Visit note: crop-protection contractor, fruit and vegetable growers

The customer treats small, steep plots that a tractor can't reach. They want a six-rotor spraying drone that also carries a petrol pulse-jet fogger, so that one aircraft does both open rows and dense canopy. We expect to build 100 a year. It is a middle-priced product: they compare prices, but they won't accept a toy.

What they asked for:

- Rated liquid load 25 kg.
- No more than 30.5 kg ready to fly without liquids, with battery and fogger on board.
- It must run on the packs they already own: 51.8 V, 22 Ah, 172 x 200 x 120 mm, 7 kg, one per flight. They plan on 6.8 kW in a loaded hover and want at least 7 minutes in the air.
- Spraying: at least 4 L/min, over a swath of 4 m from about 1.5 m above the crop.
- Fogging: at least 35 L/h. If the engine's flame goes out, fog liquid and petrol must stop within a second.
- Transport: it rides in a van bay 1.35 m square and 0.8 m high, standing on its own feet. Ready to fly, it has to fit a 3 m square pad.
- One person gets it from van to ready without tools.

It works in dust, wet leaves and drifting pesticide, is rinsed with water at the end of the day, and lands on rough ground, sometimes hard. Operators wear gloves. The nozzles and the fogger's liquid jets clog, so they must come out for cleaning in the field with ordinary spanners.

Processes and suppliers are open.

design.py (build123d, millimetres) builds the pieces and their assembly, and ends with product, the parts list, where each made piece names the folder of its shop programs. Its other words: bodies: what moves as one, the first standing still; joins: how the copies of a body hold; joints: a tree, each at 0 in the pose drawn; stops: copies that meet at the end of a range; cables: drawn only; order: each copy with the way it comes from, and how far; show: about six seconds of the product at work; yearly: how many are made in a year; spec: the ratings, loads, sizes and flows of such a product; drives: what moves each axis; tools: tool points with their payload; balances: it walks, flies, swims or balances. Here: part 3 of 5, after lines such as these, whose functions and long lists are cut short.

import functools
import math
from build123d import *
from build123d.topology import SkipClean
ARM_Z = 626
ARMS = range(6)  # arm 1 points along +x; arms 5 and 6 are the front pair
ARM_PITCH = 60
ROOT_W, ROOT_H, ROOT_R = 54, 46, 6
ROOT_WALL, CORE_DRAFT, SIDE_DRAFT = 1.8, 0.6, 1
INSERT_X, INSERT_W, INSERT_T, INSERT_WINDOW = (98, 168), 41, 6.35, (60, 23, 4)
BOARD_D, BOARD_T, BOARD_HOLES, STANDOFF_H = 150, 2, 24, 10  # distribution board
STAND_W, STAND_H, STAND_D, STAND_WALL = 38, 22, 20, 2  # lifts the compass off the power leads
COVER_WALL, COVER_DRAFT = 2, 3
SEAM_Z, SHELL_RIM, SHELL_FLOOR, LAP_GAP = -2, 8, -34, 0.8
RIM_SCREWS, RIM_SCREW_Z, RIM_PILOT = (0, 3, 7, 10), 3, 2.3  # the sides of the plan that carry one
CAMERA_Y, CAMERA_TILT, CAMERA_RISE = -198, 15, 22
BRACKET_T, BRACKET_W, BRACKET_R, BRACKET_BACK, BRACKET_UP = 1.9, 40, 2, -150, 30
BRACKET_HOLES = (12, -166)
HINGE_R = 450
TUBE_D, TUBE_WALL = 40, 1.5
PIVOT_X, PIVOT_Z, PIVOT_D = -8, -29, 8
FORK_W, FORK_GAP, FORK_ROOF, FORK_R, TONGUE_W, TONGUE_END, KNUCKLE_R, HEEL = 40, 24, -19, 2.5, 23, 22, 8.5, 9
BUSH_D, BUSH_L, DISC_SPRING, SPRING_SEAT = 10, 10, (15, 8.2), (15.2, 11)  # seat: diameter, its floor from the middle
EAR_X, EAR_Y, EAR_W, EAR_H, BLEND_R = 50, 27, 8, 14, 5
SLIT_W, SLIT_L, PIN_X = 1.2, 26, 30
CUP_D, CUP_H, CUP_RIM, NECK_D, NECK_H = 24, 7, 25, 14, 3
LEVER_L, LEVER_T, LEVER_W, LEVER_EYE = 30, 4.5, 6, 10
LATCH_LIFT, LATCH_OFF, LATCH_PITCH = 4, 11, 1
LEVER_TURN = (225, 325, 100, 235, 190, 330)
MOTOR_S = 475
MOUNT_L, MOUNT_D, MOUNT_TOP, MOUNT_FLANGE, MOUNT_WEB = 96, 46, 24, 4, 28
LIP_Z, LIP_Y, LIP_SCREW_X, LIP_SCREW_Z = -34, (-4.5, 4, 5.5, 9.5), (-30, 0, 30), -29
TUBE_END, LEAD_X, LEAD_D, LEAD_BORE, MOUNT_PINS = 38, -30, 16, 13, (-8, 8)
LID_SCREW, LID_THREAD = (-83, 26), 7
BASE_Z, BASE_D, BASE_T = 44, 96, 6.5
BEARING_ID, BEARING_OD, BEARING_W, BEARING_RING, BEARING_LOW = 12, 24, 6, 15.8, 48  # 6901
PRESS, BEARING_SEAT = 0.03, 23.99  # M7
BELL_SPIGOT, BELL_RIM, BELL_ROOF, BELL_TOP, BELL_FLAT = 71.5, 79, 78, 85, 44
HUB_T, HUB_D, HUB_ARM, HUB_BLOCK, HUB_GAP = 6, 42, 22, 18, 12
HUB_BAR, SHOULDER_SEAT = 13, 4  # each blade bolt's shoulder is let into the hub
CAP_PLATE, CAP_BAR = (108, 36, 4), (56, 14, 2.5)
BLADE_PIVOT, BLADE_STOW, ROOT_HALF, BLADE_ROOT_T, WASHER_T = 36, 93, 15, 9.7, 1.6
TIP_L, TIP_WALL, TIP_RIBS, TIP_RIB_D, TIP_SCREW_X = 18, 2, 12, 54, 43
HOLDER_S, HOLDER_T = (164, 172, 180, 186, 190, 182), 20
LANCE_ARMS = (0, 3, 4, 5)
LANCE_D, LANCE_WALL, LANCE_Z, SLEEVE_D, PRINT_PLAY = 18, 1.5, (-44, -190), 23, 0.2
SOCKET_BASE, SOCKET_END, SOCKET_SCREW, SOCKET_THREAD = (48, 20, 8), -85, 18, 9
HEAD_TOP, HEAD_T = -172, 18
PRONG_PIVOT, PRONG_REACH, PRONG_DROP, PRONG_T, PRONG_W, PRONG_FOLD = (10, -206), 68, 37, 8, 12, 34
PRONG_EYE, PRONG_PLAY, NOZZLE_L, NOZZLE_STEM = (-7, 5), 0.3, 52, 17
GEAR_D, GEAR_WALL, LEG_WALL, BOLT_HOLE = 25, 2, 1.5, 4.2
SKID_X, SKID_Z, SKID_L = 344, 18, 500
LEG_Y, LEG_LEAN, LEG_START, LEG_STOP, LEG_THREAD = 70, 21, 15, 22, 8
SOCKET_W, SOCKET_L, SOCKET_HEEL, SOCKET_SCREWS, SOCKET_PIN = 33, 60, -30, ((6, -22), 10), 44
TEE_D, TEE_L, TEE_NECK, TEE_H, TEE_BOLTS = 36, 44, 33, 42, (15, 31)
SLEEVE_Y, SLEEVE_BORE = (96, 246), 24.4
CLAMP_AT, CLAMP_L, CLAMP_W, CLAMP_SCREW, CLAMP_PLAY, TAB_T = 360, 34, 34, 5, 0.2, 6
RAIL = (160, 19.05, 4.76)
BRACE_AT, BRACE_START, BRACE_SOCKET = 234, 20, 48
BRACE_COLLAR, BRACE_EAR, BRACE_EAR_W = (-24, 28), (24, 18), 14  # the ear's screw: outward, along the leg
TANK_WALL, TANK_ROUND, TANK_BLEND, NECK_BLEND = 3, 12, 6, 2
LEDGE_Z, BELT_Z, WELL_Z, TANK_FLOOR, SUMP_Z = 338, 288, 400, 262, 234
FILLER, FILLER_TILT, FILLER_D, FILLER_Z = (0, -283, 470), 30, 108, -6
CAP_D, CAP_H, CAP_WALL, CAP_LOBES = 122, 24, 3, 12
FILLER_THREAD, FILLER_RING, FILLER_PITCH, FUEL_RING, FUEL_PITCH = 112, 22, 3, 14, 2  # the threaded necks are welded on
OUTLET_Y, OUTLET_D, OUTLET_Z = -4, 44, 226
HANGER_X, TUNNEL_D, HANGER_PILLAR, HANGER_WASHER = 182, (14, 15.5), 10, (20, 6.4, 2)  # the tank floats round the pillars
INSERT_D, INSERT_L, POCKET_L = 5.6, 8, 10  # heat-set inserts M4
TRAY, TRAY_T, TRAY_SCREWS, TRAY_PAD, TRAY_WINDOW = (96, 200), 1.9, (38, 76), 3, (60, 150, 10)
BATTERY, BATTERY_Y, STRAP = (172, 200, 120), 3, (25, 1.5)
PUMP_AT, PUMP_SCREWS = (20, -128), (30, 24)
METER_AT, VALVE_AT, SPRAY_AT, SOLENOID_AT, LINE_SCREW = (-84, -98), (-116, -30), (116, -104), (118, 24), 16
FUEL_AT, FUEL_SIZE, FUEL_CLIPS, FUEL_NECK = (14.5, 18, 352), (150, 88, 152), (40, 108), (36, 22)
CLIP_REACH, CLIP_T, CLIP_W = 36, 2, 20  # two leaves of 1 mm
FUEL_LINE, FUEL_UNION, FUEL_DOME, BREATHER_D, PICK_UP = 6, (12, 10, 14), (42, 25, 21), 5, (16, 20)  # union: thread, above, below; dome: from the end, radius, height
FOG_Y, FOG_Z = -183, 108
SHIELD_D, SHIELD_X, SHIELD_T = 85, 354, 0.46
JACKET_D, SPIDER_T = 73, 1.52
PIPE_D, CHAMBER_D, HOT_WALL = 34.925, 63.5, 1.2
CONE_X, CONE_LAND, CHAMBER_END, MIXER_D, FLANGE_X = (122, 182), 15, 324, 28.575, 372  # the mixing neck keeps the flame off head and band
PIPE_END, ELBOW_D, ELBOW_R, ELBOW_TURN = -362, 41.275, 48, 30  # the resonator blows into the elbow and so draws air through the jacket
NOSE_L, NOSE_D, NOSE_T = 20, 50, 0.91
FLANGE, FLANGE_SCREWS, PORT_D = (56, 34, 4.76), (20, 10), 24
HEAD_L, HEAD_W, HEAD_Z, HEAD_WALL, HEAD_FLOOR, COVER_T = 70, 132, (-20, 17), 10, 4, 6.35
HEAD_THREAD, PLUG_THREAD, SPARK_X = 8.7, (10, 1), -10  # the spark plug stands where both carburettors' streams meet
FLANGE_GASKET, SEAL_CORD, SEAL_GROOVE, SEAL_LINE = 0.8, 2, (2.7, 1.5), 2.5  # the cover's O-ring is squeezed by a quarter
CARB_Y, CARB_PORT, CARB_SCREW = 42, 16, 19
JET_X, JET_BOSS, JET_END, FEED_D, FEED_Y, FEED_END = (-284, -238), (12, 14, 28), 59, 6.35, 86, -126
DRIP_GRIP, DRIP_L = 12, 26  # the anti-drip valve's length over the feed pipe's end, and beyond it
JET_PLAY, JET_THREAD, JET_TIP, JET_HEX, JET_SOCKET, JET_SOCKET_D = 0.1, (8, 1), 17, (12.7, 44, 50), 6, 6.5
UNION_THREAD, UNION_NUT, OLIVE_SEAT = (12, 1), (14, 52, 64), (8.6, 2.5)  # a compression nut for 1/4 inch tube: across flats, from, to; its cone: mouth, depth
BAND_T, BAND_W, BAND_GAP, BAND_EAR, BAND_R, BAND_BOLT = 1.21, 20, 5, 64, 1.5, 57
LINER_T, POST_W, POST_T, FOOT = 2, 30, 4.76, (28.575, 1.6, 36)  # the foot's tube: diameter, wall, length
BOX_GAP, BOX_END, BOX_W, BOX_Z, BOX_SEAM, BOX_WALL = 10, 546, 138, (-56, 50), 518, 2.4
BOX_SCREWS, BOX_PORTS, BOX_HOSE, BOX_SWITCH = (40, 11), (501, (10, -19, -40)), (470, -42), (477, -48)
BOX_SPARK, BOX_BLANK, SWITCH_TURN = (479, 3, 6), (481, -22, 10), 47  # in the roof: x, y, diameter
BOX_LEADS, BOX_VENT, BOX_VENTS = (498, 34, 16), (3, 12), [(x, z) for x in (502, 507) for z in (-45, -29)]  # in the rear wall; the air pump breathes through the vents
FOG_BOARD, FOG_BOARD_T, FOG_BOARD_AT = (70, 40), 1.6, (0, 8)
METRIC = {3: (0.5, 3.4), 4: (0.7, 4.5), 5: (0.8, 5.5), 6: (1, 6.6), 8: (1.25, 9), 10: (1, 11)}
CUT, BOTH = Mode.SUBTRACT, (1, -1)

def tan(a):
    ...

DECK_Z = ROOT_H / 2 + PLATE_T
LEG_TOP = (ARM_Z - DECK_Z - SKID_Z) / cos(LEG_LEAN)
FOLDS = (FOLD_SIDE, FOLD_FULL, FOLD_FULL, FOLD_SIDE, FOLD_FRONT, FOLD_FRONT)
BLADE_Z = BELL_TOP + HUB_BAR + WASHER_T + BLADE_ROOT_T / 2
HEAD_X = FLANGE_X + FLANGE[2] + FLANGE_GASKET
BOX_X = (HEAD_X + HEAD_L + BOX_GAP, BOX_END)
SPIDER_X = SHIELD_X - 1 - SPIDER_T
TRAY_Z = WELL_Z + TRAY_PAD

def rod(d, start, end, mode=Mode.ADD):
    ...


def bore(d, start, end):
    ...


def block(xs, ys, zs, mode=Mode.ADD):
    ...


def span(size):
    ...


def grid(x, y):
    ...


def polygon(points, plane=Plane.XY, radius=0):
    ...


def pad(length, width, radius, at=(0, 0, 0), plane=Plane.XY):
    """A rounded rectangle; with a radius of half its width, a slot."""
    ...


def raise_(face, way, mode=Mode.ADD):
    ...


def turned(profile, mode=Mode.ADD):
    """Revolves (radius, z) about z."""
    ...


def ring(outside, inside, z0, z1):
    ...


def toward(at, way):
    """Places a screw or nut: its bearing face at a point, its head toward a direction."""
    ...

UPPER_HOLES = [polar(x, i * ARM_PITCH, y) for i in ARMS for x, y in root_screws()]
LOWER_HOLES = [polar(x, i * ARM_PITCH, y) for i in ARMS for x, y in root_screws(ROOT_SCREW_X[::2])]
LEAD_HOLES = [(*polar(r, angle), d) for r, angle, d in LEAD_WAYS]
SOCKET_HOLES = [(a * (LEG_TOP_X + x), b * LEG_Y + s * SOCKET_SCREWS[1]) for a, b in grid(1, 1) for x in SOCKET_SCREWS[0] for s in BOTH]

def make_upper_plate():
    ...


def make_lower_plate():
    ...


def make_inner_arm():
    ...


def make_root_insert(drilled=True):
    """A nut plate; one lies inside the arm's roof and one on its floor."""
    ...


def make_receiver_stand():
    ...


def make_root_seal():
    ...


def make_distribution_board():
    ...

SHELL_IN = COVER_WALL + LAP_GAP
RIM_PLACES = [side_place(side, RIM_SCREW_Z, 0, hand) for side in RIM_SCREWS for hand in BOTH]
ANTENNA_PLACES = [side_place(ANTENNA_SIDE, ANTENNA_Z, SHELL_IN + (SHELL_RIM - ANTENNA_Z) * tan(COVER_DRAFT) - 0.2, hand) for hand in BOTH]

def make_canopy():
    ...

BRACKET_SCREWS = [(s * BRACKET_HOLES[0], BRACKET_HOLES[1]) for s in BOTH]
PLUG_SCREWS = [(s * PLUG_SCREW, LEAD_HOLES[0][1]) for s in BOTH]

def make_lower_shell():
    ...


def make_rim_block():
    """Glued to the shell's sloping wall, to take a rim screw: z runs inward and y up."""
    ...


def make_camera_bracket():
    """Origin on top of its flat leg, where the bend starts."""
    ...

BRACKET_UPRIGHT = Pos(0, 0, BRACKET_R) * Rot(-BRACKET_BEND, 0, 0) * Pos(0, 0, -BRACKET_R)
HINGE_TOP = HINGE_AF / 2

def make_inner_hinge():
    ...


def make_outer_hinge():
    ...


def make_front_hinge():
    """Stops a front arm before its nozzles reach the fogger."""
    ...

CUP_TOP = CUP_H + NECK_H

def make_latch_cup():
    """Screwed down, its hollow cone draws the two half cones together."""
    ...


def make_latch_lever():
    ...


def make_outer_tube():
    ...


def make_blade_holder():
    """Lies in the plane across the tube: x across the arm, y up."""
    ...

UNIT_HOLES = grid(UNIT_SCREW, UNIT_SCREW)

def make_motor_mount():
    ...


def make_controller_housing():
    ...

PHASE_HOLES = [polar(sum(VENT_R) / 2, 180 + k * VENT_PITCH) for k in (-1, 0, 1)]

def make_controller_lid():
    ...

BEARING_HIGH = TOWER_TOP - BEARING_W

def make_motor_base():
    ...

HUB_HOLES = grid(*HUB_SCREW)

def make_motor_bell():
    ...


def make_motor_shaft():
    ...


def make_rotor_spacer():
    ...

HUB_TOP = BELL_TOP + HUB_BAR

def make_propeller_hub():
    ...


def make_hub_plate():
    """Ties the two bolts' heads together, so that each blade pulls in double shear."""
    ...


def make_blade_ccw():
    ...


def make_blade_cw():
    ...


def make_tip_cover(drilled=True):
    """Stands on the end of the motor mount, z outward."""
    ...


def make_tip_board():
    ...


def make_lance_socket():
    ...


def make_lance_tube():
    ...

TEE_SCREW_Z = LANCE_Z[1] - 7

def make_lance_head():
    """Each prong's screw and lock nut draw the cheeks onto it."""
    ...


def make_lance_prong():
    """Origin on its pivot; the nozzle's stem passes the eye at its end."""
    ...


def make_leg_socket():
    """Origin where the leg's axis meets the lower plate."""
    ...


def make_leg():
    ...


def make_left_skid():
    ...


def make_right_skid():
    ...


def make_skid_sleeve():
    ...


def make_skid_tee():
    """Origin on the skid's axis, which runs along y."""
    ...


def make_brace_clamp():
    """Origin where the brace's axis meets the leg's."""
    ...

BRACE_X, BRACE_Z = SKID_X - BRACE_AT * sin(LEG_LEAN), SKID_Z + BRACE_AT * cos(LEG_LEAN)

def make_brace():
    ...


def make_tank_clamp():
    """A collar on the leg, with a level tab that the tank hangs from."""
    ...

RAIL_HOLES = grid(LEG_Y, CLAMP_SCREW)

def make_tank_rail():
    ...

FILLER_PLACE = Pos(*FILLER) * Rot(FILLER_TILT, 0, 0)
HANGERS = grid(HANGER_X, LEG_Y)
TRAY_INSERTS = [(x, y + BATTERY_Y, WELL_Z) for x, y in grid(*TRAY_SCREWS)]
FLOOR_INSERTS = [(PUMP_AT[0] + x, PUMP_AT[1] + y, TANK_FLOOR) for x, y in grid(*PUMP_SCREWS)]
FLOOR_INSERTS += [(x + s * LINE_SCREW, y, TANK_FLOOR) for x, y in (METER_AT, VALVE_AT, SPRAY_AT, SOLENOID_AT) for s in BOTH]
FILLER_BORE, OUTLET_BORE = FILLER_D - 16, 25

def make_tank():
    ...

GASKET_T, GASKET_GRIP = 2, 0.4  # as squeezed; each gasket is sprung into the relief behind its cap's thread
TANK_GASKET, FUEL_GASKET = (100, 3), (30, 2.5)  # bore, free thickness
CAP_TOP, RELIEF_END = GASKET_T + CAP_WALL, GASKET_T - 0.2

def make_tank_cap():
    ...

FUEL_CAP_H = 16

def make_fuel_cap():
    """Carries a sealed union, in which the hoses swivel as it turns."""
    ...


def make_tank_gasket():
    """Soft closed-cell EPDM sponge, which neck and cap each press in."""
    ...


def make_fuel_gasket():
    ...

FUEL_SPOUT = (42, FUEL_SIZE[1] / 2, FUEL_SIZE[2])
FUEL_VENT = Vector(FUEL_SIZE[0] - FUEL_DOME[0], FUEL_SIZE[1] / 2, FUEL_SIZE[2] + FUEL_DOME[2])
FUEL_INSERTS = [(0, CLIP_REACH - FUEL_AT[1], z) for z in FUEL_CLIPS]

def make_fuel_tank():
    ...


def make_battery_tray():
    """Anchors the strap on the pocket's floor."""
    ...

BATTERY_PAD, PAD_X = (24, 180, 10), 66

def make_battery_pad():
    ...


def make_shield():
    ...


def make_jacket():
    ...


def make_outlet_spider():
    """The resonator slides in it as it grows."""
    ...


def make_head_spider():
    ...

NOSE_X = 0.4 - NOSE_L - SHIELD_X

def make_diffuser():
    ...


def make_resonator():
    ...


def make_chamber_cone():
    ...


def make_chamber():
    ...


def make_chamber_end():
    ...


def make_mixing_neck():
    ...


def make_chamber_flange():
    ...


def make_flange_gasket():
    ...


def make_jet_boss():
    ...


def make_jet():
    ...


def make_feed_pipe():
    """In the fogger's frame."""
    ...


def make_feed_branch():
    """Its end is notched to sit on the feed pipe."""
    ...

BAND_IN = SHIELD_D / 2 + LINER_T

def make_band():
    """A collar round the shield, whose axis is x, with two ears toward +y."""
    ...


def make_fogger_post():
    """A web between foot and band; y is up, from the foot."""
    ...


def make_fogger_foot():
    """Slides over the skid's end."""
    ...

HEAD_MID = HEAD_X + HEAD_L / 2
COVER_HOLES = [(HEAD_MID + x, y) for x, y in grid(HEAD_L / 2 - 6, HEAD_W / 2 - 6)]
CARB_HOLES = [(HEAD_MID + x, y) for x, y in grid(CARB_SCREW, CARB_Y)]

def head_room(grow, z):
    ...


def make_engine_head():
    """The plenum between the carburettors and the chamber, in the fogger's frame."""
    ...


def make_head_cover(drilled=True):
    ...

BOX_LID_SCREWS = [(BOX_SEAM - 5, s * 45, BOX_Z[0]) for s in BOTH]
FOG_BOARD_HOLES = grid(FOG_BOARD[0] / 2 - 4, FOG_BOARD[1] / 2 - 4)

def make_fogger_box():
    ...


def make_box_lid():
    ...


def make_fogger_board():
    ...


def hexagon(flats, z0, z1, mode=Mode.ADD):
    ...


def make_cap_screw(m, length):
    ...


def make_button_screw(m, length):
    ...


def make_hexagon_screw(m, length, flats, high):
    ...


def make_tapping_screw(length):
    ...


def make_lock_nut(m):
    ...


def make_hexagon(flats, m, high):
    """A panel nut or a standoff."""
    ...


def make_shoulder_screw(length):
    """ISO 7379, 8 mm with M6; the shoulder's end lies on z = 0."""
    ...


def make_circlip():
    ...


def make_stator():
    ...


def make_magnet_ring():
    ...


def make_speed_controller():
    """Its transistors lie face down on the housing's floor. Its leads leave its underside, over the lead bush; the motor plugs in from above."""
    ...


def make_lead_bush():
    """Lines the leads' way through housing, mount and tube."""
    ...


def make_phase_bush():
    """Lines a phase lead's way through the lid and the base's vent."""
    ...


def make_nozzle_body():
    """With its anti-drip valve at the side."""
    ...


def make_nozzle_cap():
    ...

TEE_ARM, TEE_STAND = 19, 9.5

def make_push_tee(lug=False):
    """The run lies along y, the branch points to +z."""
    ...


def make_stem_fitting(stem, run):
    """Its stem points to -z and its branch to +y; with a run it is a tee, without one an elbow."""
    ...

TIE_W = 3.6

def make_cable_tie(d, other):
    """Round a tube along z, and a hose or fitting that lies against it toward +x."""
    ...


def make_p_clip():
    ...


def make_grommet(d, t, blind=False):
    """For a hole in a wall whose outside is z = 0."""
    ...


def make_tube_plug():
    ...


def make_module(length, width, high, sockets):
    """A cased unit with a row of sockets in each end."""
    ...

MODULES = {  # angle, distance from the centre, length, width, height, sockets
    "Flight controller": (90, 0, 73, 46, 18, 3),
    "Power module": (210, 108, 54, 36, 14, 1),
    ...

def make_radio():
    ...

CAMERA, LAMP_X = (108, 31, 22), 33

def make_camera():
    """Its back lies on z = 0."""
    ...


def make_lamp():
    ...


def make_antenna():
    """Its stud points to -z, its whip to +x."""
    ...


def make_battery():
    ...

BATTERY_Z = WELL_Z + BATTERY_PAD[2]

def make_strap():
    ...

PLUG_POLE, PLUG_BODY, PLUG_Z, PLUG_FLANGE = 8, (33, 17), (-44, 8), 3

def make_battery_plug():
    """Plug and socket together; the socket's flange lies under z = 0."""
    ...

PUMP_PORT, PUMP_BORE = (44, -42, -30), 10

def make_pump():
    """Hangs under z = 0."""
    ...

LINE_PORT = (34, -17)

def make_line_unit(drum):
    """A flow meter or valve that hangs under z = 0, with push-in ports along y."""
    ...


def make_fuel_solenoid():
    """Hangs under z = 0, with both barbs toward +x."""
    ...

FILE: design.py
def make_weld_neck(d, length, hole):
    """A threaded neck whose top is z = 0; its pilot stands in the tank's opening."""
    with BuildPart() as neck:
        turned([(hole / 2 - 2, 0), (d / 2, 0), (d / 2, -length), (hole / 2 - 0.3, -length), (hole / 2 - 0.3, -length - 2), (hole / 2 - 2, -length - 2)])
    return neck.part


def make_breather():
    """Its duckbill lets air into the tank and its umbrella lets vapour off; its head lies on z = 0."""
    with BuildPart() as valve:
        r = BREATHER_D / 2 + 0.2
        turned([(0.5, -9), (1, -9), (r, -4), (r, 0), (4, 0), (4, 1), (3, 1.5), (0.5, 1.5)])
    return valve.part


def make_pick_up():
    with BuildPart() as clunk:
        rod(PICK_UP[0], (0, 0, 0), (0, 0, PICK_UP[1]))
        rod(4.5, (0, 0, 0), (0, 0, PICK_UP[1] + 8))
        bore(3, (0, 0, 3), (0, 0, PICK_UP[1] + 8))
    return clunk.part


OUTLET_PORT, PORT_TOP, THIMBLE = 13.157, 10, (18, 54)  # G1/4


def make_strainer():
    """A cap on the outlet's neck, z = 0, whose thimble stands in the sump."""
    (d, length), neck = THIMBLE, FUEL_NECK[0] / 2
    with BuildPart() as strainer:
        turned([(0, -length), (d / 2, -length), (d / 2, 0), (neck, 0), (neck, 3 - FUEL_RING), (neck + 3, 3 - FUEL_RING), (neck + 3, 4), (11, 4), (11, PORT_TOP), (0, PORT_TOP)])
        bore(OUTLET_PORT, (0, 0, 2 - length), (0, 0, PORT_TOP))
        for size in ((span(2 * d), span(7)), (span(7), span(2 * d))):  # the mesh covers these windows
            block(*size, (4 - length, -4), CUT)
    return strainer.part


def make_fuel_union():
    """Its sealing washer lies on z = 0."""
    m, above, below = FUEL_UNION
    with BuildPart() as union:
        rod(m, (0, 0, -below), (0, 0, above))
        rod(m + 6, (0, 0, 0), (0, 0, 1))
        hexagon(14, 1, 6)
        Hole(FUEL_LINE / 2)
    return union.part


def make_outlet_elbow():
    with BuildPart() as elbow:
        rod(OUTLET_PORT, (0, 0, -8), (0, 0, 0))
        hexagon(17, 0, 5)
        rod(17, (0, 0, 5), (0, 0, 25))
        rod(19, (0, 0, 16), (27, 0, 16))
        bore(8, (0, 0, -8), (0, 0, 18))
        bore(8, (0, 0, 16), (27, 0, 16))
    return elbow.part


def make_exhaust_elbow():
    """Comes in along -z and leaves toward +x."""
    with BuildPart() as elbow:
        with BuildSketch():
            Circle(ELBOW_D / 2)
            Circle(ELBOW_D / 2 - HOT_WALL, mode=CUT)
        revolve(axis=Axis((ELBOW_R, 0, 0), (0, -1, 0)), revolution_arc=90)
    return elbow.part


def make_union_nut():
    """Its olive is left out."""
    with BuildPart() as nut:
        hexagon(*UNION_NUT)
        bore(UNION_THREAD[0], (0, 0, UNION_NUT[1]), (0, 0, JET_END))
        bore(FEED_D, (0, 0, JET_END), (0, 0, UNION_NUT[2]))
    return nut.part


def make_anti_drip_valve():
    """The feed pipe ends in it at z = 0; the hose enters from +z."""
    with BuildPart() as valve:
        hexagon(14, -DRIP_GRIP, 0)
        rod(13, (0, 0, 0), (0, 0, DRIP_L))
        bore(FEED_D, (0, 0, -DRIP_GRIP), (0, 0, 0))
        bore(5, (0, 0, 0), (0, 0, DRIP_L))
    return valve.part


def make_head_seal():
    with BuildPart() as seal:
        path = head_room(SEAL_LINE, HEAD_Z[1] - SEAL_GROOVE[1] + SEAL_CORD / 2).outer_wire()
        with BuildSketch(Plane(path @ 0, z_dir=path % 0)):
            Circle(SEAL_CORD / 2)
        sweep(path=path)
    return seal.part


CARB_H, FUEL_NIPPLE = 56, ((12, 10, 42), (22, 20, 42))


def make_carburettor():
    with BuildPart() as carb:
        extrude(pad(2 * CARB_SCREW + 11, 30, 12), amount=5)
        rod(24, (0, 0, 0), (0, 0, CARB_H))
        rod(22, (0, 0, CARB_H), (0, 0, CARB_H + 7))
        raise_(pad(28, 36, 3, (0, 0, 14)), (0, 0, 34))
        raise_(pad(34, 32, 5, (14, 0, 32), Plane.YZ), (1, 0, 0))
        rod(12, (14, -10, 32), (34, -10, 32))  # primer bulb
        fillet(carb.edges().group_by(Axis.X)[-1], 5)
        rod(3, *FUEL_NIPPLE)
        rod(9, (-14, 0, 26), (-15, 0, 26))
        for s in BOTH:
            rod(8, (0, s * 18, 26), (0, s * 24, 26))  # mixture screws
            bore(METRIC[4][1], (s * CARB_SCREW, 0, 0), (s * CARB_SCREW, 0, 5))
        bore(CARB_PORT, (0, 0, 0), (0, 0, CARB_H + 7))
    return carb.part


AIR_NIPPLE = (-29, -16)


def make_air_valve():
    """The orange diaphragm housing, with a nipple for the starting air."""
    y, z = AIR_NIPPLE
    with BuildPart() as valve:
        extrude(pad(52, 46, 6), amount=18)
        fillet(valve.edges().group_by(Axis.Z)[-1], 3)
        rod(11, (0, 4, 16.5), (0, y, 16.5))
        rod(13, (0, y, 23), (0, y, z))
        fillet(valve.edges().group_by(Axis.Z)[-1], 4)
        bore(22, (0, 0, 0), (0, 0, 9))
        bore(6, (0, y, z), (0, y, 15))
        for k in range(-2, 3):
            block((24, 26), (7 * k - 2, 7 * k + 2), (5, 9), CUT)
    return valve.part


PLUG_REACH, SENSOR_L = 8.5, 38


def make_pressure_switch():
    with BuildPart() as switch:
        turned([(1, -PLUG_REACH), (5, -PLUG_REACH), (5, 0), (5, 14), (11, 14), (11, SENSOR_L - 8), (6, SENSOR_L - 6), (6, SENSOR_L), (0, SENSOR_L), (0, 14), (1, 14)])
        hexagon(14, 0, 6)
        bore(2, (0, 0, 0), (0, 0, 6))
    return switch.part


def make_spark_plug():
    with BuildPart() as plug:
        turned([(0, -11.5), (1, -11.5), (1, -PLUG_REACH), (5, -PLUG_REACH), (5, 0), (7, 0), (7, 2), (5, 12), (4.5, 30), (2, 30), (2, 38), (0, 38)])
        hexagon(14, 2, 9)
    return plug.part


def make_plug_cap():
    with BuildPart() as boot:
        turned([(4.4, 14), (7, 14), (7, 34), (4.5, 40), (2.5, 40), (2.5, 30), (4.4, 30)])
    return boot.part


def make_panel_part(m, flange, high, depth):
    """A button, socket or bulkhead fitting: flange on z = 0, thread below."""
    with BuildPart() as part:
        turned([(0, -depth), (m / 2, -depth), (m / 2, 0), (flange / 2, 0), (flange / 2, high - 0.6), (flange / 2 - 0.6, high), (m / 2 - 2, high), (m / 2 - 2, high - 1), (0, high - 1)])
    return part.part


def make_air_fitting():
    with BuildPart() as fitting:
        add(make_panel_part(14, 18, 15, 10))
        turned([(5, 14), (7, 14), (7, 16), (10, 16), (10, 18), (5, 18)])  # release ring
    return fitting.part


SWITCH_SHAFT = (4, 8, 11)  # diameter, from the lever's underside to its top


def make_fogger_switch():
    """Its body lies under the panel, z = 0 down."""
    with BuildPart() as switch:
        block(span(13), span(8), (-14, 0))
        rod(6, (0, 0, 0), (0, 0, 7))
        rod(SWITCH_SHAFT[0], (0, 0, 0), (0, 0, SWITCH_SHAFT[2]))
    return switch.part


def make_switch_lever():
    d, low, high = SWITCH_SHAFT
    with BuildPart() as lever:
        rod(11, (0, 0, low), (0, 0, high))
        extrude(polygon([(0, -5), (26, -2.5), (26, 2.5), (0, 5)], Plane.XY.offset(low), 2), amount=high - low)
        Hole(d / 2)
        with Locations((11, 0)):
            Hole(1.2)
    return lever.part


AIR_PUMP, AIR_PORT = (36, 92), (-12, -6, 11.6)  # across, length; its nipple's tip


def make_air_pump():
    (w, length), (x, y, z) = AIR_PUMP, AIR_PORT
    with BuildPart() as pump:
        block(span(w), (0, w), (0, w))
        rod(w - 1, (0, w, w / 2), (0, length, w / 2))
        rod(4.5, (x, 0, z), (x, y, z))
    return pump.part


FUEL_TEE_ARM = 14


def make_fuel_tee():
    """The run lies along y, the branch points down."""
    with BuildPart() as tee:
        rod(7, (0, -7, 0), (0, 7, 0))
        rod(4, (0, -FUEL_TEE_ARM, 0), (0, FUEL_TEE_ARM, 0))
        rod(3.5, (0, 0, 0), (0, 0, -FUEL_TEE_ARM))
        bore(2.5, (0, -FUEL_TEE_ARM, 0), (0, FUEL_TEE_ARM, 0))
        bore(2, (0, 0, 0), (0, 0, -FUEL_TEE_ARM))
    return tee.part


# ======== Places
HUB = Pos(0, 0, ARM_Z)
FOG = Pos(0, FOG_Y, FOG_Z)
FOG_AXIS = FOG * Rot(0, 90, 0)
UP, DOWN = (0, 0, 1), (0, 0, -1)
ARM = [HUB * Rot(0, 0, i * ARM_PITCH) for i in ARMS]
HINGE = [place * Pos(HINGE_R, 0, 0) for place in ARM]
PIVOT = [place * Pos(PIVOT_X, 0, PIVOT_Z) for place in HINGE]
OUTER = [place * Rot(0, fold, 0) * Pos(-PIVOT_X, 0, -PIVOT_Z) for place, fold in zip(PIVOT, FOLDS)]
UNIT = [place * Pos(MOTOR_S, 0, 0) for place in OUTER]
LATCH = [place * Pos(0, 0, CUP_RIM + LATCH_LIFT) * Rot(0, 0, turn) for place, turn in zip(HINGE, LEVER_TURN)]
SLEEVES = [(place, way) for i in ARMS for place, way in ((HINGE[i], -1), (OUTER[i], 1))]
BLADE = [[place * Pos(0, s * BLADE_PIVOT, BLADE_Z) * Rot(0, 0, s * (90 + BLADE_STOW)) for s in BOTH] for place in UNIT]
BLADE_SEAT = [place * Pos(0, s * BLADE_PIVOT, HUB_TOP) for place in UNIT for s in BOTH]
TIP = [place * Pos(MOUNT_L / 2, 0, 0) * Rot(0, 90, 0) for place in UNIT]
LANCE = [UNIT[i] for i in LANCE_ARMS]
PRONG = [place * Pos(0, s * PRONG_PIVOT[0], PRONG_PIVOT[1]) * Rot(0, 0, 90 - 90 * s) for place in LANCE for s in BOTH]
NOZZLE = [place * Pos(0, s * (PRONG_PIVOT[0] + PRONG_REACH), PRONG_PIVOT[1] - PRONG_DROP + PRONG_EYE[0]) for place in LANCE for s in BOTH]
LANCE_TEE = [place * Pos(-HEAD_T / 2 - TEE_STAND, 0, TEE_SCREW_Z + 10) for place in LANCE]
LEG = [Pos(a * SKID_X, b * LEG_Y, SKID_Z) * Rot(0, 0, 90 - 90 * a) * Rot(0, -LEG_LEAN, 0) for a, b in grid(1, 1)]  # left rear, left front, right rear, right front
TEE = [place * Rot(0, 0, 90 - 90 * a * b) for place, (a, b) in zip(LEG, grid(1, 1))]
FEET = [Pos(s * SKID_X, FOG_Y, SKID_Z) * Rot(0, 0, -90 * s) for s in BOTH]
BRACE_EARS = [place * Pos(BRACE_EAR[0], 0, BRACE_AT + BRACE_EAR[1]) * Rot(0, 0, 90 + 90 * s) for place, s in zip(LEG[::2], BOTH)]
RAIL_PLACE = [Pos(0, -LEG_Y, 0) * place * Pos(CLAMP_W / 2, 0, CLAMP_AT) for place in LEG[::2]]
RISER_AT, RISER_TIE, HOSE_D, SUCTION_D, ARM_TIE, HOSE_BOW = 545, 465, 8, 10, 356, 82
TUBE_TIE = [s + HOLDER_T + TIE_W / 2 for s in HOLDER_S]  # the holder is pushed down to it
RISER_TEE = [place * Pos(GEAR_D / 2 + 7.1, 0, RISER_AT) * Rot(180, 0, 0) for place in LEG[1::2]]
FUEL = LEG[0] * Pos(*FUEL_AT)
FUEL_TOP = FUEL * Pos(*FUEL_SPOUT) * Pos(0, 0, FUEL_NECK[1])
FUEL_FLOOR = FUEL * Pos(*FUEL_SPOUT[:2], TANK_WALL)
FILLER_TOP = FILLER_PLACE * Pos(0, 0, FILLER_Z)
OUTLET = Pos(0, OUTLET_Y, OUTLET_Z - FUEL_RING) * Rot(180, 0, 0)
ELBOW = OUTLET * Pos(0, 0, PORT_TOP) * Rot(0, 0, 200)
PUMP, METER, VALVE, SPRAY, SOLENOID = (Pos(*at, TANK_FLOOR) for at in (PUMP_AT, METER_AT, VALVE_AT, SPRAY_AT, SOLENOID_AT))
PUMP_ELBOW = PUMP * Pos(*PUMP_PORT) * Rot(0, 90, 0) * Pos(0, 0, TEE_STAND)
SPRAY_TEE = [SPRAY * Plane((0, s * (LINE_PORT[0] + TEE_STAND), LINE_PORT[1]), x_dir=DOWN, z_dir=(0, s, 0)).location for s in BOTH]  # inlet, outlet
BRACKET = HUB * Pos(0, CAMERA_Y, SHELL_FLOOR)
CAMERA_PLACE = BRACKET * BRACKET_UPRIGHT * Pos(0, -CAMERA_RISE, -BRACKET_T) * Rot(180, 0, 0)
ANTENNA = [HUB * Plane(at, x_dir=DOWN, z_dir=out).location for at, out in ANTENNA_PLACES]
RIM_BLOCKS = [HUB * Plane(at - out * (SHELL_IN + COVER_WALL + (SHELL_RIM - RIM_SCREW_Z) * tan(COVER_DRAFT)), x_dir=out.cross(Vector(UP)), z_dir=-out).location for at, out in RIM_PLACES]
MODULE = {name: HUB * Rot(0, 0, sizes[0]) * Pos(sizes[1], 0, DECK_Z + STAND_H * (name == "Satellite receiver")) for name, sizes in MODULES.items()}
BOARD_Z = STANDOFF_H - ROOT_H / 2
BOARD_POSTS = [HUB * Pos(x, y, 0) for x, y in grid(BOARD_HOLES, BOARD_HOLES)]
PLUG = HUB * Pos(*LEAD_HOLES[0][:2], SHELL_FLOOR)
JET = [FOG * Pos(x, 0, 0) * Rot(90, 0, 0) for x in JET_X]
BAND = [FOG * Pos(s * SKID_X, 0, 0) * Rot(0, 0, 180) for s in BOTH]
CARB = [FOG * Pos(HEAD_MID, s * CARB_Y, HEAD_Z[1] + COVER_T) for s in BOTH]
AIR_VALVE = [place * Pos(0, 0, CARB_H) * Rot(0, 0, 90 + 90 * s) for place, s in zip(CARB, BOTH)]
SPARK = FOG * Pos(HEAD_MID + SPARK_X, 0, HEAD_Z[1] + COVER_T)
SENSOR = FOG * toward((HEAD_MID, HEAD_W / 2, 0), (0, 1, 0))
FUEL_TEE = CARB[0] * Pos(32, 48, 72)
BOX_PORT = [FOG * toward((x, -BOX_W / 2, z), (0, -1, 0)) for x, z in [*((BOX_PORTS[0], z) for z in BOX_PORTS[1]), BOX_HOSE]]
BOX_PUMP = FOG * Pos(BOX_HOSE[0] - AIR_PORT[0], -34, BOX_Z[0] + BOX_WALL)
IGNITER = FOG * Plane((BOX_SPARK[0], BOX_SPARK[1] + 12, BOX_Z[1] - BOX_WALL), x_dir=(0, 1, 0), z_dir=DOWN).location
FOG_BOARD_PLACE = FOG * Plane((BOX_X[0] + BOX_WALL + 8, *FOG_BOARD_AT), x_dir=(0, 1, 0), z_dir=(1, 0, 0)).location
SWITCH = FOG * Pos(*BOX_SWITCH, BOX_Z[1] - BOX_WALL) * Rot(0, 0, SWITCH_TURN)


def copies(piece, places):
    return [place * piece for place in places]


def each(places, *offsets):
    return [place * offset for place in places for offset in offsets]


if __name__ == "__main__":
    cap, button, tapping, lock_nut = make_cap_screw, make_button_screw, make_tapping_screw, make_lock_nut
    ACROSS, BACK = (0, 1, 0), (0, -1, 0)
    BEARINGS = each(UNIT, Pos(0, 0, BEARING_LOW), Pos(0, 0, BEARING_HIGH))
    LANCE_SCREWS = each(LANCE, *[toward((s * SOCKET_SCREW, 0, LIP_Z - SOCKET_BASE[2]), DOWN) for s in BOTH])

    SOCKET_BOLTS = each(LEG, Pos(0, 0, LEG_TOP - SOCKET_PIN)) + each(TEE, Pos(0, 0, TEE_BOLTS[1]))
    SKID_BOLTS = each(TEE, Pos(0, TEE_BOLTS[0], 0) * Rot(0, 0, 90)) + each(LEG[::2], Pos(0, 0, BRACE_AT))
    assembly = Compound(children=[
        HUB * Pos(0, 0, -DECK_Z) * make_lower_plate(),  # Lower plate-1
        HUB * Pos(0, 0, ROOT_H / 2) * make_upper_plate(),  # Upper plate-1
        *copies(make_inner_arm(), ARM),  # Inner arm
        *copies(make_root_insert(), each(ARM, Pos(0, 0, ROOT_H / 2 - ROOT_WALL - INSERT_T), Pos(0, 0, ROOT_WALL - ROOT_H / 2))),  # Root insert
        *copies(make_root_seal(), ARM),  # Root seal
        *copies(cap(4, 12), [HUB * Pos(x, y, DECK_Z) for x, y in UPPER_HOLES]),  # Upper root screw
        *copies(cap(4, 12), [HUB * toward((x, y, -DECK_Z), DOWN) for x, y in LOWER_HOLES]),  # Lower root screw
        HUB * Pos(0, 0, BOARD_Z) * make_distribution_board(),  # Distribution board-1
        *copies(make_hexagon(5.5, 3, STANDOFF_H), each(BOARD_POSTS, Pos(0, 0, -ROOT_H / 2))),  # Standoff
        *copies(cap(3, 6), each(BOARD_POSTS, Pos(0, 0, BOARD_Z + BOARD_T))),  # Board screw
        *copies(ring(8, 3.2, SHELL_FLOOR + COVER_WALL, -DECK_Z), BOARD_POSTS),  # Shell spacer
        *copies(button(3, 16), each(BOARD_POSTS, toward((0, 0, SHELL_FLOOR), DOWN))),  # Shell screw
        HUB * make_lower_shell(),  # Lower shell-1
        PLUG * make_battery_plug(),  # Battery plug-1
        *copies(button(3, 10), [HUB * toward((x, y, SHELL_FLOOR - PLUG_FLANGE), DOWN) for x, y in PLUG_SCREWS]),  # Plug screw
        *copies(lock_nut(3), [HUB * Pos(x, y, SHELL_FLOOR + COVER_WALL) for x, y in PLUG_SCREWS]),  # Plug nut
        HUB * Pos(*LEAD_HOLES[1][:2], SHELL_FLOOR) * make_grommet(LEAD_HOLES[1][2], COVER_WALL),  # Grommet-1
        HUB * make_canopy(),  # Canopy-1
        *copies(make_rim_block(), RIM_BLOCKS),  # Rim block
        *copies(tapping(13), [HUB * toward(at - out * 0.1, out) for at, out in RIM_PLACES]),  # Rim screw
        MODULE["Flight controller"] * make_module(*MODULES["Flight controller"][2:]),  # Flight controller-1
        MODULE["Power module"] * make_module(*MODULES["Power module"][2:]),  # Power module-1
        MODULE["CAN hub"] * make_module(*MODULES["CAN hub"][2:]),  # CAN hub-1
        MODULE["Receiver"] * make_module(*MODULES["Receiver"][2:]),  # Receiver-1
        MODULE["Converter"] * make_module(*MODULES["Converter"][2:]),  # Converter-1
        MODULE["Satellite receiver"] * Pos(0, 0, -STAND_H) * make_receiver_stand(),  # Receiver stand-1
        MODULE["Satellite receiver"] * make_module(*MODULES["Satellite receiver"][2:]),  # Satellite receiver-1
        MODULE["Radio"] * make_radio(),  # Radio-1
        *copies(make_antenna(), each(ANTENNA, Pos(0, 0, 0.12))),  # Antenna
        *copies(make_hexagon(8, 6.35, 2), each(ANTENNA, toward((0, 0, -COVER_WALL - 0.35), DOWN))),  # Antenna nut
        BRACKET * make_camera_bracket(),  # Camera bracket-1
        CAMERA_PLACE * make_camera(),  # Camera-1
        *copies(make_lamp(), [CAMERA_PLACE * Pos(s * LAMP_X, 0, CAMERA[2] - 6) for s in BOTH]),  # Lamp
        *copies(button(3, 6), [CAMERA_PLACE * toward((s * BRACKET_HOLES[0], 0, -BRACKET_T), DOWN) for s in BOTH]),  # Camera screw
        *copies(button(3, 10), [HUB * toward((x, y, SHELL_FLOOR - BRACKET_T), DOWN) for x, y in BRACKET_SCREWS]),  # Bracket screw
        *copies(lock_nut(3), [HUB * Pos(x, y, SHELL_FLOOR + COVER_WALL) for x, y in BRACKET_SCREWS]),  # Bracket nut
        *copies(make_inner_hinge(), HINGE),  # Inner hinge
        *copies(make_outer_hinge(), OUTER[:4]),  # Outer hinge
        *copies(make_front_hinge(), OUTER[4:]),  # Front hinge
        *copies(ring(BUSH_D + PRESS, PIVOT_D + 0.02, SPRING_SEAT[1] - BUSH_L, SPRING_SEAT[1]), each(PIVOT, Rot(-90, 0, 0), Rot(90, 0, 0))),  # Pivot bush
        *copies(ring(*DISC_SPRING, SPRING_SEAT[1], FORK_GAP / 2), each(PIVOT, Rot(-90, 0, 0), Rot(90, 0, 0))),  # Pivot spring
        *copies(make_shoulder_screw(FORK_W), each(PIVOT, toward((0, -FORK_W / 2, 0), ACROSS))),  # Pivot bolt
        *copies(ring(12, 6.4, 0, 1.6), each(PIVOT, toward((0, -FORK_W / 2, 0), BACK))),  # Pivot washer
        *copies(lock_nut(6), each(PIVOT, toward((0, -FORK_W / 2 - 1.6, 0), BACK))),  # Pivot nut
        *copies(cap(3, 14), [place * Pos(way * EAR_X, s * EAR_Y, EAR_H / 2) for place, way in SLEEVES for s in BOTH]),  # Hinge clamp screw
        *copies(cap(3, 8), [place * Pos(way * PIN_X, 0, HINGE_TOP) for place, way in SLEEVES]),  # Hinge pin screw
        *copies(make_latch_cup(), LATCH),  # Latch cup
        *copies(make_latch_lever(), each(LATCH, Pos(0, 0, CUP_TOP))),  # Latch lever
        *copies(button(6, 25), each(LATCH, Pos(0, 0, CUP_TOP + LEVER_T))),  # Latch screw
        *copies(make_outer_tube(), OUTER),  # Outer tube
        *copies(make_blade_holder(), [place * Plane.YZ.offset(s).location for place, s in zip(OUTER, HOLDER_S)]),  # Blade holder
        *copies(make_motor_mount(), UNIT),  # Motor mount
        *copies(cap(3, 12), each(UNIT, *[toward((x, LIP_Y[3], LIP_SCREW_Z), ACROSS) for x in LIP_SCREW_X])),  # Mount clamp screw
        *copies(button(3, 5), each(UNIT, *[toward((x, s * MOUNT_D / 2, 0), (0, s, 0)) for s in BOTH for x in MOUNT_PINS])),  # Mount pin screw
        *copies(make_controller_housing(), UNIT),  # Controller housing
        *copies(make_lead_bush(), each(UNIT, Pos(LEAD_X, 0, 0))),  # Lead bush
        *copies(make_speed_controller(), UNIT),  # Speed controller
        *copies(make_controller_lid(), UNIT),  # Controller lid
        *copies(make_phase_bush(), each(UNIT, *[Pos(x, y, 0) for x, y in PHASE_HOLES])),  # Phase bush
        *copies(cap(3, 8), each(UNIT, *[Pos(LID_SCREW[0], s * LID_SCREW[1], BASE_Z) for s in BOTH])),  # Lid screw
        *copies(cap(4, 30), each(UNIT, *[toward((x, y, MOUNT_TOP - MOUNT_FLANGE), DOWN) for x, y in UNIT_HOLES])),  # Motor screw
        *copies(make_motor_base(), UNIT),  # Motor base
        *copies(make_stator(), UNIT),  # Stator
        *copies(ring(BEARING_OD, BEARING_RING + 0.6, 0, BEARING_W), BEARINGS),  # Bearing outer ring
        *copies(ring(BEARING_RING, BEARING_ID, 0, BEARING_W), BEARINGS),  # Bearing inner ring
        *copies(make_magnet_ring(), UNIT),  # Magnet ring
        *copies(make_motor_bell(), UNIT),  # Motor bell
        *copies(make_motor_shaft(), UNIT),  # Motor shaft
        *copies(make_rotor_spacer(), UNIT),  # Rotor spacer
        *copies(make_circlip(), UNIT),  # Circlip
        *copies(make_propeller_hub(), UNIT),  # Propeller hub
        *copies(cap(4, 12), each(UNIT, *[Pos(x, y, BELL_TOP + HUB_T) for x, y in HUB_HOLES])),  # Hub screw
        *copies(make_hub_plate(), UNIT),  # Hub plate
        *copies(make_blade_ccw(), [place for pair in BLADE[::2] for place in pair]),  # Blade CCW
        *copies(make_blade_cw(), [place for pair in BLADE[1::2] for place in pair]),  # Blade CW
        *copies(ring(16, 8.4, 0, WASHER_T), BLADE_SEAT),  # Blade washer
        *copies(ring(15, 8.4, 0, 0.5), each(BLADE_SEAT, Pos(0, 0, WASHER_T + BLADE_ROOT_T))),  # Wave washer
        *copies(make_shoulder_screw(SHOULDER_SEAT + HUB_GAP + CAP_PLATE[2]), each(BLADE_SEAT, Pos(0, 0, -SHOULDER_SEAT))),  # Blade bolt
        *copies(make_tip_cover(), TIP[:4]),  # Green tip cover
        *copies(make_tip_cover(), TIP[4:]),  # Red tip cover
        *copies(make_tip_board(), each(TIP, Pos(0, 0, 2))),  # Tip board
        *copies(button(3, 6), each(UNIT, *[toward((TIP_SCREW_X, s * MOUNT_D / 2, 0), (0, s, 0)) for s in BOTH])),  # Tip screw
        *copies(make_lance_socket(), LANCE),  # Lance socket
        *copies(ring(9, 4.3, 0, 0.8), LANCE_SCREWS),  # Lance washer
        *copies(cap(4, 16), each(LANCE_SCREWS, Pos(0, 0, 0.8))),  # Lance screw
        *copies(make_lance_tube(), each(LANCE, Pos(0, 0, LANCE_Z[1]))),  # Lance tube
        *copies(make_lance_head(), LANCE),  # Lance head
        *copies(make_lance_prong(), PRONG),  # Lance prong
        *copies(cap(4, 25), each(LANCE, *[toward((-HEAD_T / 2, s * PRONG_PIVOT[0], PRONG_PIVOT[1]), (-1, 0, 0)) for s in BOTH])),  # Prong screw
        *copies(lock_nut(4), each(LANCE, *[toward((HEAD_T / 2, s * PRONG_PIVOT[0], PRONG_PIVOT[1]), (1, 0, 0)) for s in BOTH])),  # Prong nut
        *copies(make_nozzle_body(), NOZZLE),  # Nozzle body
        *copies(make_nozzle_cap(), NOZZLE),  # Nozzle cap
        *copies(make_hexagon(13, 8, 4), each(NOZZLE, Pos(0, 0, PRONG_EYE[1] - PRONG_EYE[0]))),  # Nozzle nut
        *copies(make_push_tee(True), LANCE_TEE),  # Lance tee
        *copies(tapping(19), each(LANCE_TEE, toward((-3, 0, -10), (-1, 0, 0)))),  # Tee screw
        *copies(make_cable_tie(TUBE_D, HOSE_D), [place * Pos(x, 0, 0) * Rot(0, 90, 0) for i in LANCE_ARMS for place, x in ((ARM[i], ARM_TIE), (OUTER[i], TUBE_TIE[i]))]),  # Hose tie
        *copies(make_leg_socket(), each(LEG, Pos(0, 0, LEG_TOP))),  # Leg socket
        *copies(cap(4, 10), [HUB * Pos(x, y, -ROOT_H / 2) for x, y in SOCKET_HOLES]),  # Socket screw
        *copies(make_leg(), LEG),  # Leg
        *copies(make_skid_tee(), TEE),  # Skid tee
        *copies(cap(4, 40), each(SOCKET_BOLTS, toward((0, SOCKET_W / 2, 0), ACROSS))),  # Leg bolt
        *copies(lock_nut(4), each(SOCKET_BOLTS, toward((0, -SOCKET_W / 2, 0), BACK))),  # Leg nut
        *copies(cap(4, 45), each(SKID_BOLTS, toward((0, TEE_D / 2, 0), ACROSS))),  # Skid bolt
        *copies(lock_nut(4), each(SKID_BOLTS, toward((0, -TEE_D / 2, 0), BACK))),  # Skid nut
        Pos(SKID_X, 0, SKID_Z) * make_left_skid(),  # Left skid-1
        Pos(-SKID_X, 0, SKID_Z) * make_right_skid(),  # Right skid-1
        *copies(make_skid_sleeve(), [toward((s * SKID_X, SLEEVE_Y[0], SKID_Z), ACROSS) for s in BOTH]),  # Skid sleeve
        *copies(make_tube_plug(), [toward((x, y, SKID_Z), (0, y, 0)) for x, y in grid(SKID_X, SKID_L / 2)]),  # Skid plug
        *copies(make_brace_clamp(), each(LEG[::2], Pos(0, 0, BRACE_AT))),  # Brace clamp
        *copies(cap(4, 20), each(BRACE_EARS, toward((0, BRACE_EAR_W / 2, 0), ACROSS))),  # Brace screw
        *copies(lock_nut(4), each(BRACE_EARS, toward((0, -BRACE_EAR_W / 2, 0), BACK))),  # Brace nut
        toward((BRACE_START - BRACE_X, LEG_Y, BRACE_Z), (1, 0, 0)) * make_brace(),  # Brace-1
        *copies(make_tank_clamp(), each(LEG, Pos(0, 0, CLAMP_AT))),  # Tank clamp
        *copies(make_tank_rail(), RAIL_PLACE),  # Tank rail
        *copies(cap(4, 12), each(RAIL_PLACE, *[toward((RAIL[2], y, z), (1, 0, 0)) for y, z in RAIL_HOLES])),  # Rail screw
        make_tank(),  # Tank-1
        *copies(ring(INSERT_D, 4, -INSERT_L, 0), [Pos(*at) for at in TRAY_INSERTS] + [toward(at, DOWN) for at in FLOOR_INSERTS] + [FUEL * toward(at, (-1, 0, 0)) for at in FUEL_INSERTS]),  # Tank insert
        *copies(cap(6, 20), [Pos(x, y, LEDGE_Z + TAB_T) for x, y in HANGERS]),  # Hanger screw
        *copies(ring(HANGER_PILLAR, 6, 0, LEDGE_Z - BELT_Z), [Pos(x, y, BELT_Z) for x, y in HANGERS]),  # Hanger pillar
        *copies(ring(*HANGER_WASHER[:2], 0, HANGER_WASHER[2]), [toward((x, y, BELT_Z), DOWN) for x, y in HANGERS]),  # Hanger washer
        *copies(cap(6, 16), [toward((x, y, BELT_Z - HANGER_WASHER[2]), DOWN) for x, y in HANGERS]),  # Pillar screw
        FILLER_TOP * make_weld_neck(FILLER_THREAD, FILLER_RING, FILLER_BORE),  # Filler neck-1
        FILLER_TOP * Pos(0, 0, (GASKET_T - TANK_GASKET[1]) / 2) * make_tank_gasket(),  # Tank gasket-1
        FILLER_TOP * Rot(0, 0, -20) * make_tank_cap(),  # Tank cap-1
        OUTLET * make_weld_neck(FUEL_NECK[0], FUEL_RING, OUTLET_BORE),  # Outlet neck-1
        OUTLET * make_strainer(),  # Strainer-1
        ELBOW * make_outlet_elbow(),  # Outlet elbow-1
        PUMP * make_pump(),  # Pump-1
        PUMP_ELBOW * make_stem_fitting(PUMP_BORE, False),  # Pump elbow-1
        METER * make_line_unit(34),  # Flow meter-1
        VALVE * make_line_unit(52),  # Fog valve-1
        SPRAY * make_line_unit(52),  # Spray valve-1
        *copies(make_stem_fitting(HOSE_D, True), SPRAY_TEE),  # Valve tee
        SOLENOID * make_fuel_solenoid(),  # Fuel solenoid-1
        *copies(cap(4, 10), [toward(Vector(at) - Vector(0, 0, 3), DOWN) for at in FLOOR_INSERTS]),  # Pump screw
        *copies(make_push_tee(), RISER_TEE),  # Riser tee
        *copies(make_cable_tie(GEAR_D, 13), each(LEG[1::2], Pos(0, 0, RISER_AT - 12))),  # Riser tie
        *copies(make_cable_tie(GEAR_D, HOSE_D), each(LEG[1::2], Pos(0, 0, RISER_TIE))),  # Leg tie
        *copies(ring(8, 4.2, 0, TRAY_PAD), [Pos(*at) for at in TRAY_INSERTS]),  # Tray spacer
        Pos(0, BATTERY_Y, TRAY_Z) * make_battery_tray(),  # Battery tray-1
        *copies(button(4, 12), [Pos(x, y + BATTERY_Y, TRAY_Z + TRAY_T) for x, y in grid(*TRAY_SCREWS)]),  # Tray screw
        *copies(make_battery_pad(), [Pos(s * PAD_X, BATTERY_Y, WELL_Z) for s in BOTH]),  # Battery pad
        Pos(0, BATTERY_Y, BATTERY_Z) * make_battery(),  # Battery-1
        Pos(0, BATTERY_Y, TRAY_Z) * make_strap(),  # Battery strap-1
        FUEL * make_fuel_tank(),  # Fuel tank-1
        FUEL * Pos(FUEL_VENT) * make_breather(),  # Fuel breather-1
        FUEL_FLOOR * make_pick_up(),  # Fuel pick-up-1
        FUEL_TOP * make_weld_neck(FUEL_NECK[0], FUEL_RING, OUTLET_BORE),  # Fuel neck-1
        FUEL_TOP * make_fuel_gasket(),  # Fuel gasket-1
        FUEL_TOP * make_fuel_cap(),  # Fuel cap-1
        FUEL_TOP * Pos(0, 0, CAP_TOP) * make_fuel_union(),  # Fuel union-1
        FUEL_TOP * toward((0, 0, GASKET_T), DOWN) * make_hexagon(14, FUEL_UNION[0], 4),  # Fuel union nut-1
        *copies(make_p_clip(), [LEG[0] * Pos(0, 0, FUEL_AT[2] + z) for z in FUEL_CLIPS]),  # Fuel clip
        *copies(button(4, 8), [FUEL * toward(Vector(at) - Vector(CLIP_T, 0, 0), (-1, 0, 0)) for at in FUEL_INSERTS]),  # Clip screw
        FOG_AXIS * make_resonator(),  # Resonator-1
        FOG_AXIS * make_chamber_cone(),  # Chamber cone-1
        FOG_AXIS * make_chamber(),  # Chamber-1
        FOG_AXIS * Pos(0, 0, CHAMBER_END) * make_chamber_end(),  # Chamber end-1
        FOG_AXIS * make_mixing_neck(),  # Mixing neck-1
        FOG * Plane.YZ.offset(FLANGE_X).location * make_chamber_flange(),  # Chamber flange-1
        *copies(make_jet_boss(), JET),  # Jet boss
        FOG_AXIS * Pos(0, 0, SPIDER_X) * make_head_spider(),  # Head spider-1
        FOG_AXIS * Pos(0, 0, -SPIDER_X - SPIDER_T) * make_outlet_spider(),  # Outlet spider-1
        FOG_AXIS * make_jacket(),  # Jacket-1
        FOG_AXIS * make_shield(),  # Shield-1
        FOG_AXIS * Pos(0, 0, NOSE_X + NOSE_T) * make_diffuser(),  # Diffuser-1
        FOG_AXIS * Pos(0, 0, NOSE_X) * Rot(0, 0, -ELBOW_TURN) * make_exhaust_elbow(),  # Exhaust elbow-1
        *copies(make_jet(), JET),  # Jet
        *copies(make_union_nut(), JET),  # Union nut
        FOG * make_feed_pipe(),  # Feed pipe-1
        JET[1] * Pos(0, 0, JET_END - JET_SOCKET) * make_feed_branch(),  # Feed branch-1
        FOG * toward((FEED_END, -FEED_Y, 0), (1, 0, 0)) * make_anti_drip_valve(),  # Anti-drip valve-1
        *copies(ring(2 * BAND_IN, SHIELD_D, *span(BAND_W)), each(BAND, Rot(0, 90, 0))),  # Band liner
        *copies(make_band(), BAND),  # Band
        *copies(make_fogger_post(), each(FEET, Pos(0, POST_T / 2, FOOT[0] / 2) * Rot(90, 0, 0))),  # Fogger post
        *copies(make_fogger_foot(), each(FEET, Plane.YZ.location)),  # Fogger foot
        *copies(cap(4, 35), each(FEET, toward((0, FOOT[0] / 2, 0), ACROSS))),  # Foot bolt
        *copies(lock_nut(4), each(FEET, toward((0, -FOOT[0] / 2, 0), BACK))),  # Foot nut
        *copies(cap(5, 30), each(BAND, Pos(0, BAND_BOLT, BAND_GAP / 2 + BAND_T))),  # Band screw
        *copies(lock_nut(5), each(BAND, toward((0, BAND_BOLT, -BAND_GAP / 2 - BAND_T), DOWN))),  # Band nut
        FOG * Plane.YZ.offset(HEAD_X - FLANGE_GASKET).location * make_flange_gasket(),  # Flange gasket-1
        FOG * make_engine_head(),  # Engine head-1
        FOG * make_head_seal(),  # Head seal-1
        *copies(make_hexagon_screw(5, 12, 8, 3.5), [FOG * toward((FLANGE_X, y, z), (-1, 0, 0)) for y, z in grid(*FLANGE_SCREWS)]),  # Flange screw
        FOG * Pos(0, 0, HEAD_Z[1]) * make_head_cover(),  # Head cover-1
        *copies(cap(4, 12), [FOG * Pos(x, y, HEAD_Z[1] + COVER_T) for x, y in COVER_HOLES] + [FOG * Pos(x, y, HEAD_Z[1] + COVER_T + 5) for x, y in CARB_HOLES]),  # Head screw
        *copies(make_carburettor(), CARB),  # Carburettor
        *copies(make_air_valve(), AIR_VALVE),  # Air valve
        SPARK * make_spark_plug(),  # Spark plug-1
        SPARK * make_plug_cap(),  # Plug cap-1
        SENSOR * make_pressure_switch(),  # Pressure switch-1
        FUEL_TEE * make_fuel_tee(),  # Fuel tee-1
        *copies(ring(10, 4.2, 0, BOX_GAP), [FOG * toward((HEAD_X + HEAD_L, y, z), (1, 0, 0)) for y, z in grid(*BOX_SCREWS)]),  # Box spacer
        FOG * make_fogger_box(),  # Fogger box-1
        FOG * toward((BOX_LEADS[0], BOX_W / 2, BOX_LEADS[1]), BACK) * make_grommet(BOX_LEADS[2], BOX_WALL),  # Box grommet-1
        FOG * toward((*BOX_BLANK[:2], BOX_Z[1]), DOWN) * make_grommet(BOX_BLANK[2], BOX_WALL, blind=True),  # Blind grommet-1
        *copies(cap(4, 20), [FOG * toward((BOX_X[0] + BOX_WALL, y, z), (1, 0, 0)) for y, z in grid(*BOX_SCREWS)]),  # Box screw
        FOG * make_box_lid(),  # Box lid-1
        *copies(tapping(9.5), [FOG * toward(at, DOWN) for at in BOX_LID_SCREWS] + [FOG_BOARD_PLACE * Pos(x, y, FOG_BOARD_T) for x, y in FOG_BOARD_HOLES]),  # Box tapping screw
        FOG_BOARD_PLACE * make_fogger_board(),  # Fogger board-1
        *copies(make_panel_part(12, 15, 2, 14), BOX_PORT[:3]),  # Box button
        *copies(make_hexagon(14, 12, 2.5), each(BOX_PORT[:3], toward((0, 0, -BOX_WALL), DOWN))),  # Button nut
        BOX_PORT[3] * make_air_fitting(),  # Air fitting-1
        BOX_PORT[3] * toward((0, 0, -BOX_WALL), DOWN) * make_hexagon(16, 14, 3),  # Fitting nut-1
        SWITCH * make_fogger_switch(),  # Fogger switch-1
        SWITCH * Pos(0, 0, BOX_WALL) * make_hexagon(8, 6, 2),  # Switch nut-1
        SWITCH * make_switch_lever(),  # Switch lever-1
        BOX_PUMP * make_air_pump(),  # Air pump-1
        IGNITER * make_module(42, 28, 18, 1),  # Igniter-1
    ])


# ======== Product
def at(place, point=(0, 0, 0)):
    return [round(v, 3) for v in (place * Pos(*point)).position]


def way(place, direction):
    return [round(v, 5) for v in ((place * Pos(*direction)).position - place.position).normalized()]


def some(piece, *numbers):
    return [f"{piece}-{k + 1}" for k in numbers]


def share(piece, i, count=1):
    """The i-th lot of a piece's copies."""
    return some(piece, *range(i * count, (i + 1) * count))


def one(piece, i=0):
    return f"{piece}-{i + 1}"

def made(material, finish, **more):
    return {"material": material, "finish": finish, **more}


def unit(name, material, finish, grams, *threads, **more):
    return {"bought": name, "material": material, "finish": finish, "grams": grams, **({"threads": list(threads)} if threads else {}), **more}


def thread(male, d, pitch, start, end):
    start, end = ((0, 0, p) if isinstance(p, (int, float)) else p for p in (start, end))
    return {"male": male, "d": d, "pitch": pitch, "from": list(start), "to": list(end)}


LAMINATE, ALLOY, STEEL, NYLON = "phenolic laminate", "aluminium 6061-T6", "stainless steel 304", "PA12"
BLACK, DARK, SILVER, GOLD, MILKY = "black plastic", "black anodised", "aluminium", "brass", "#f2f2ee plastic"
BLUE = "#1f3fc4 paint"
MADE = {
    "Lower plate": made(LAMINATE, BLACK), "Upper plate": made(LAMINATE, BLACK), "Receiver stand": made(NYLON, BLACK),
    "Inner arm": made("aluminium A356", "#2b2c2e paint"), "Root insert": made(ALLOY, SILVER), "Root seal": made("rubber EPDM", "black rubber"),
    "Distribution board": made("FR4", "black plastic"), "Tip board": made("FR4", "white plastic"), "Fogger board": made("FR4", "green plastic"),
    "Lower shell": made("ABS", BLUE), "Canopy": made("ABS", BLUE), "Rim block": made("ABS", BLACK), "Camera bracket": made("aluminium 5052-H32", DARK),
    "Inner hinge": made("aluminium 7075-T6", DARK), "Outer hinge": made("aluminium 7075-T6", DARK), "Front hinge": made("aluminium 7075-T6", DARK),
    "Latch cup": made(ALLOY, DARK), "Latch lever": made(ALLOY, DARK),
    "Blade holder": made("foam", "#38393b foam"),
    "Motor mount": made(ALLOY, SILVER), "Controller housing": made(ALLOY, SILVER), "Controller lid": made(ALLOY, SILVER),
    "Motor base": made(ALLOY, SILVER), "Motor bell": made(ALLOY, SILVER), "Motor shaft": made("stainless steel 420", "stainless steel"), "Rotor spacer": made("stainless steel 303", "stainless steel"),
    "Propeller hub": made("aluminium 7075-T6", SILVER), "Hub plate": made(ALLOY, SILVER),
    "Blade CCW": made("PA6-GF30", "#2b2c2e plastic"), "Blade CW": made("PA6-GF30", "#2b2c2e plastic"),
    "Green tip cover": made("PC", "#8ee88a plastic", folder="tip_cover"), "Red tip cover": made("PC", "#f5867c plastic", folder="tip_cover"),
    "Lance socket": made(NYLON, BLACK), "Lance tube": made(LAMINATE, BLACK), "Lance head": made(NYLON, BLACK), "Lance prong": made(NYLON, BLACK),
    "Leg socket": made(ALLOY, DARK), "Skid tee": made(NYLON, BLACK),
    "Left skid": made(LAMINATE, BLACK), "Right skid": made(LAMINATE, BLACK), "Skid sleeve": made("foam", "#38393b foam"),
    "Brace clamp": made(NYLON, BLACK), "Brace": made(LAMINATE, BLACK), "Tank clamp": made(ALLOY, DARK), "Tank rail": made(ALLOY, DARK),
    "Tank": made("HDPE", MILKY), "Tank cap": made("HDPE", BLACK, threads=[thread(False, FILLER_THREAD, FILLER_PITCH, 0, CAP_TOP - CAP_H)]),
    "Fuel tank": made("HDPE", MILKY), "Fuel cap": made("HDPE", "#2aa6c4 plastic", threads=[thread(False, FUEL_NECK[0], FUEL_PITCH, 0, CAP_TOP - FUEL_CAP_H)]),
    "Tank gasket": made("foam", "#38393b foam"), "Fuel gasket": made("rubber FKM", "black rubber"),
    "Battery tray": made("aluminium 5052-H32", DARK), "Battery pad": made("foam", "#38393b foam"),
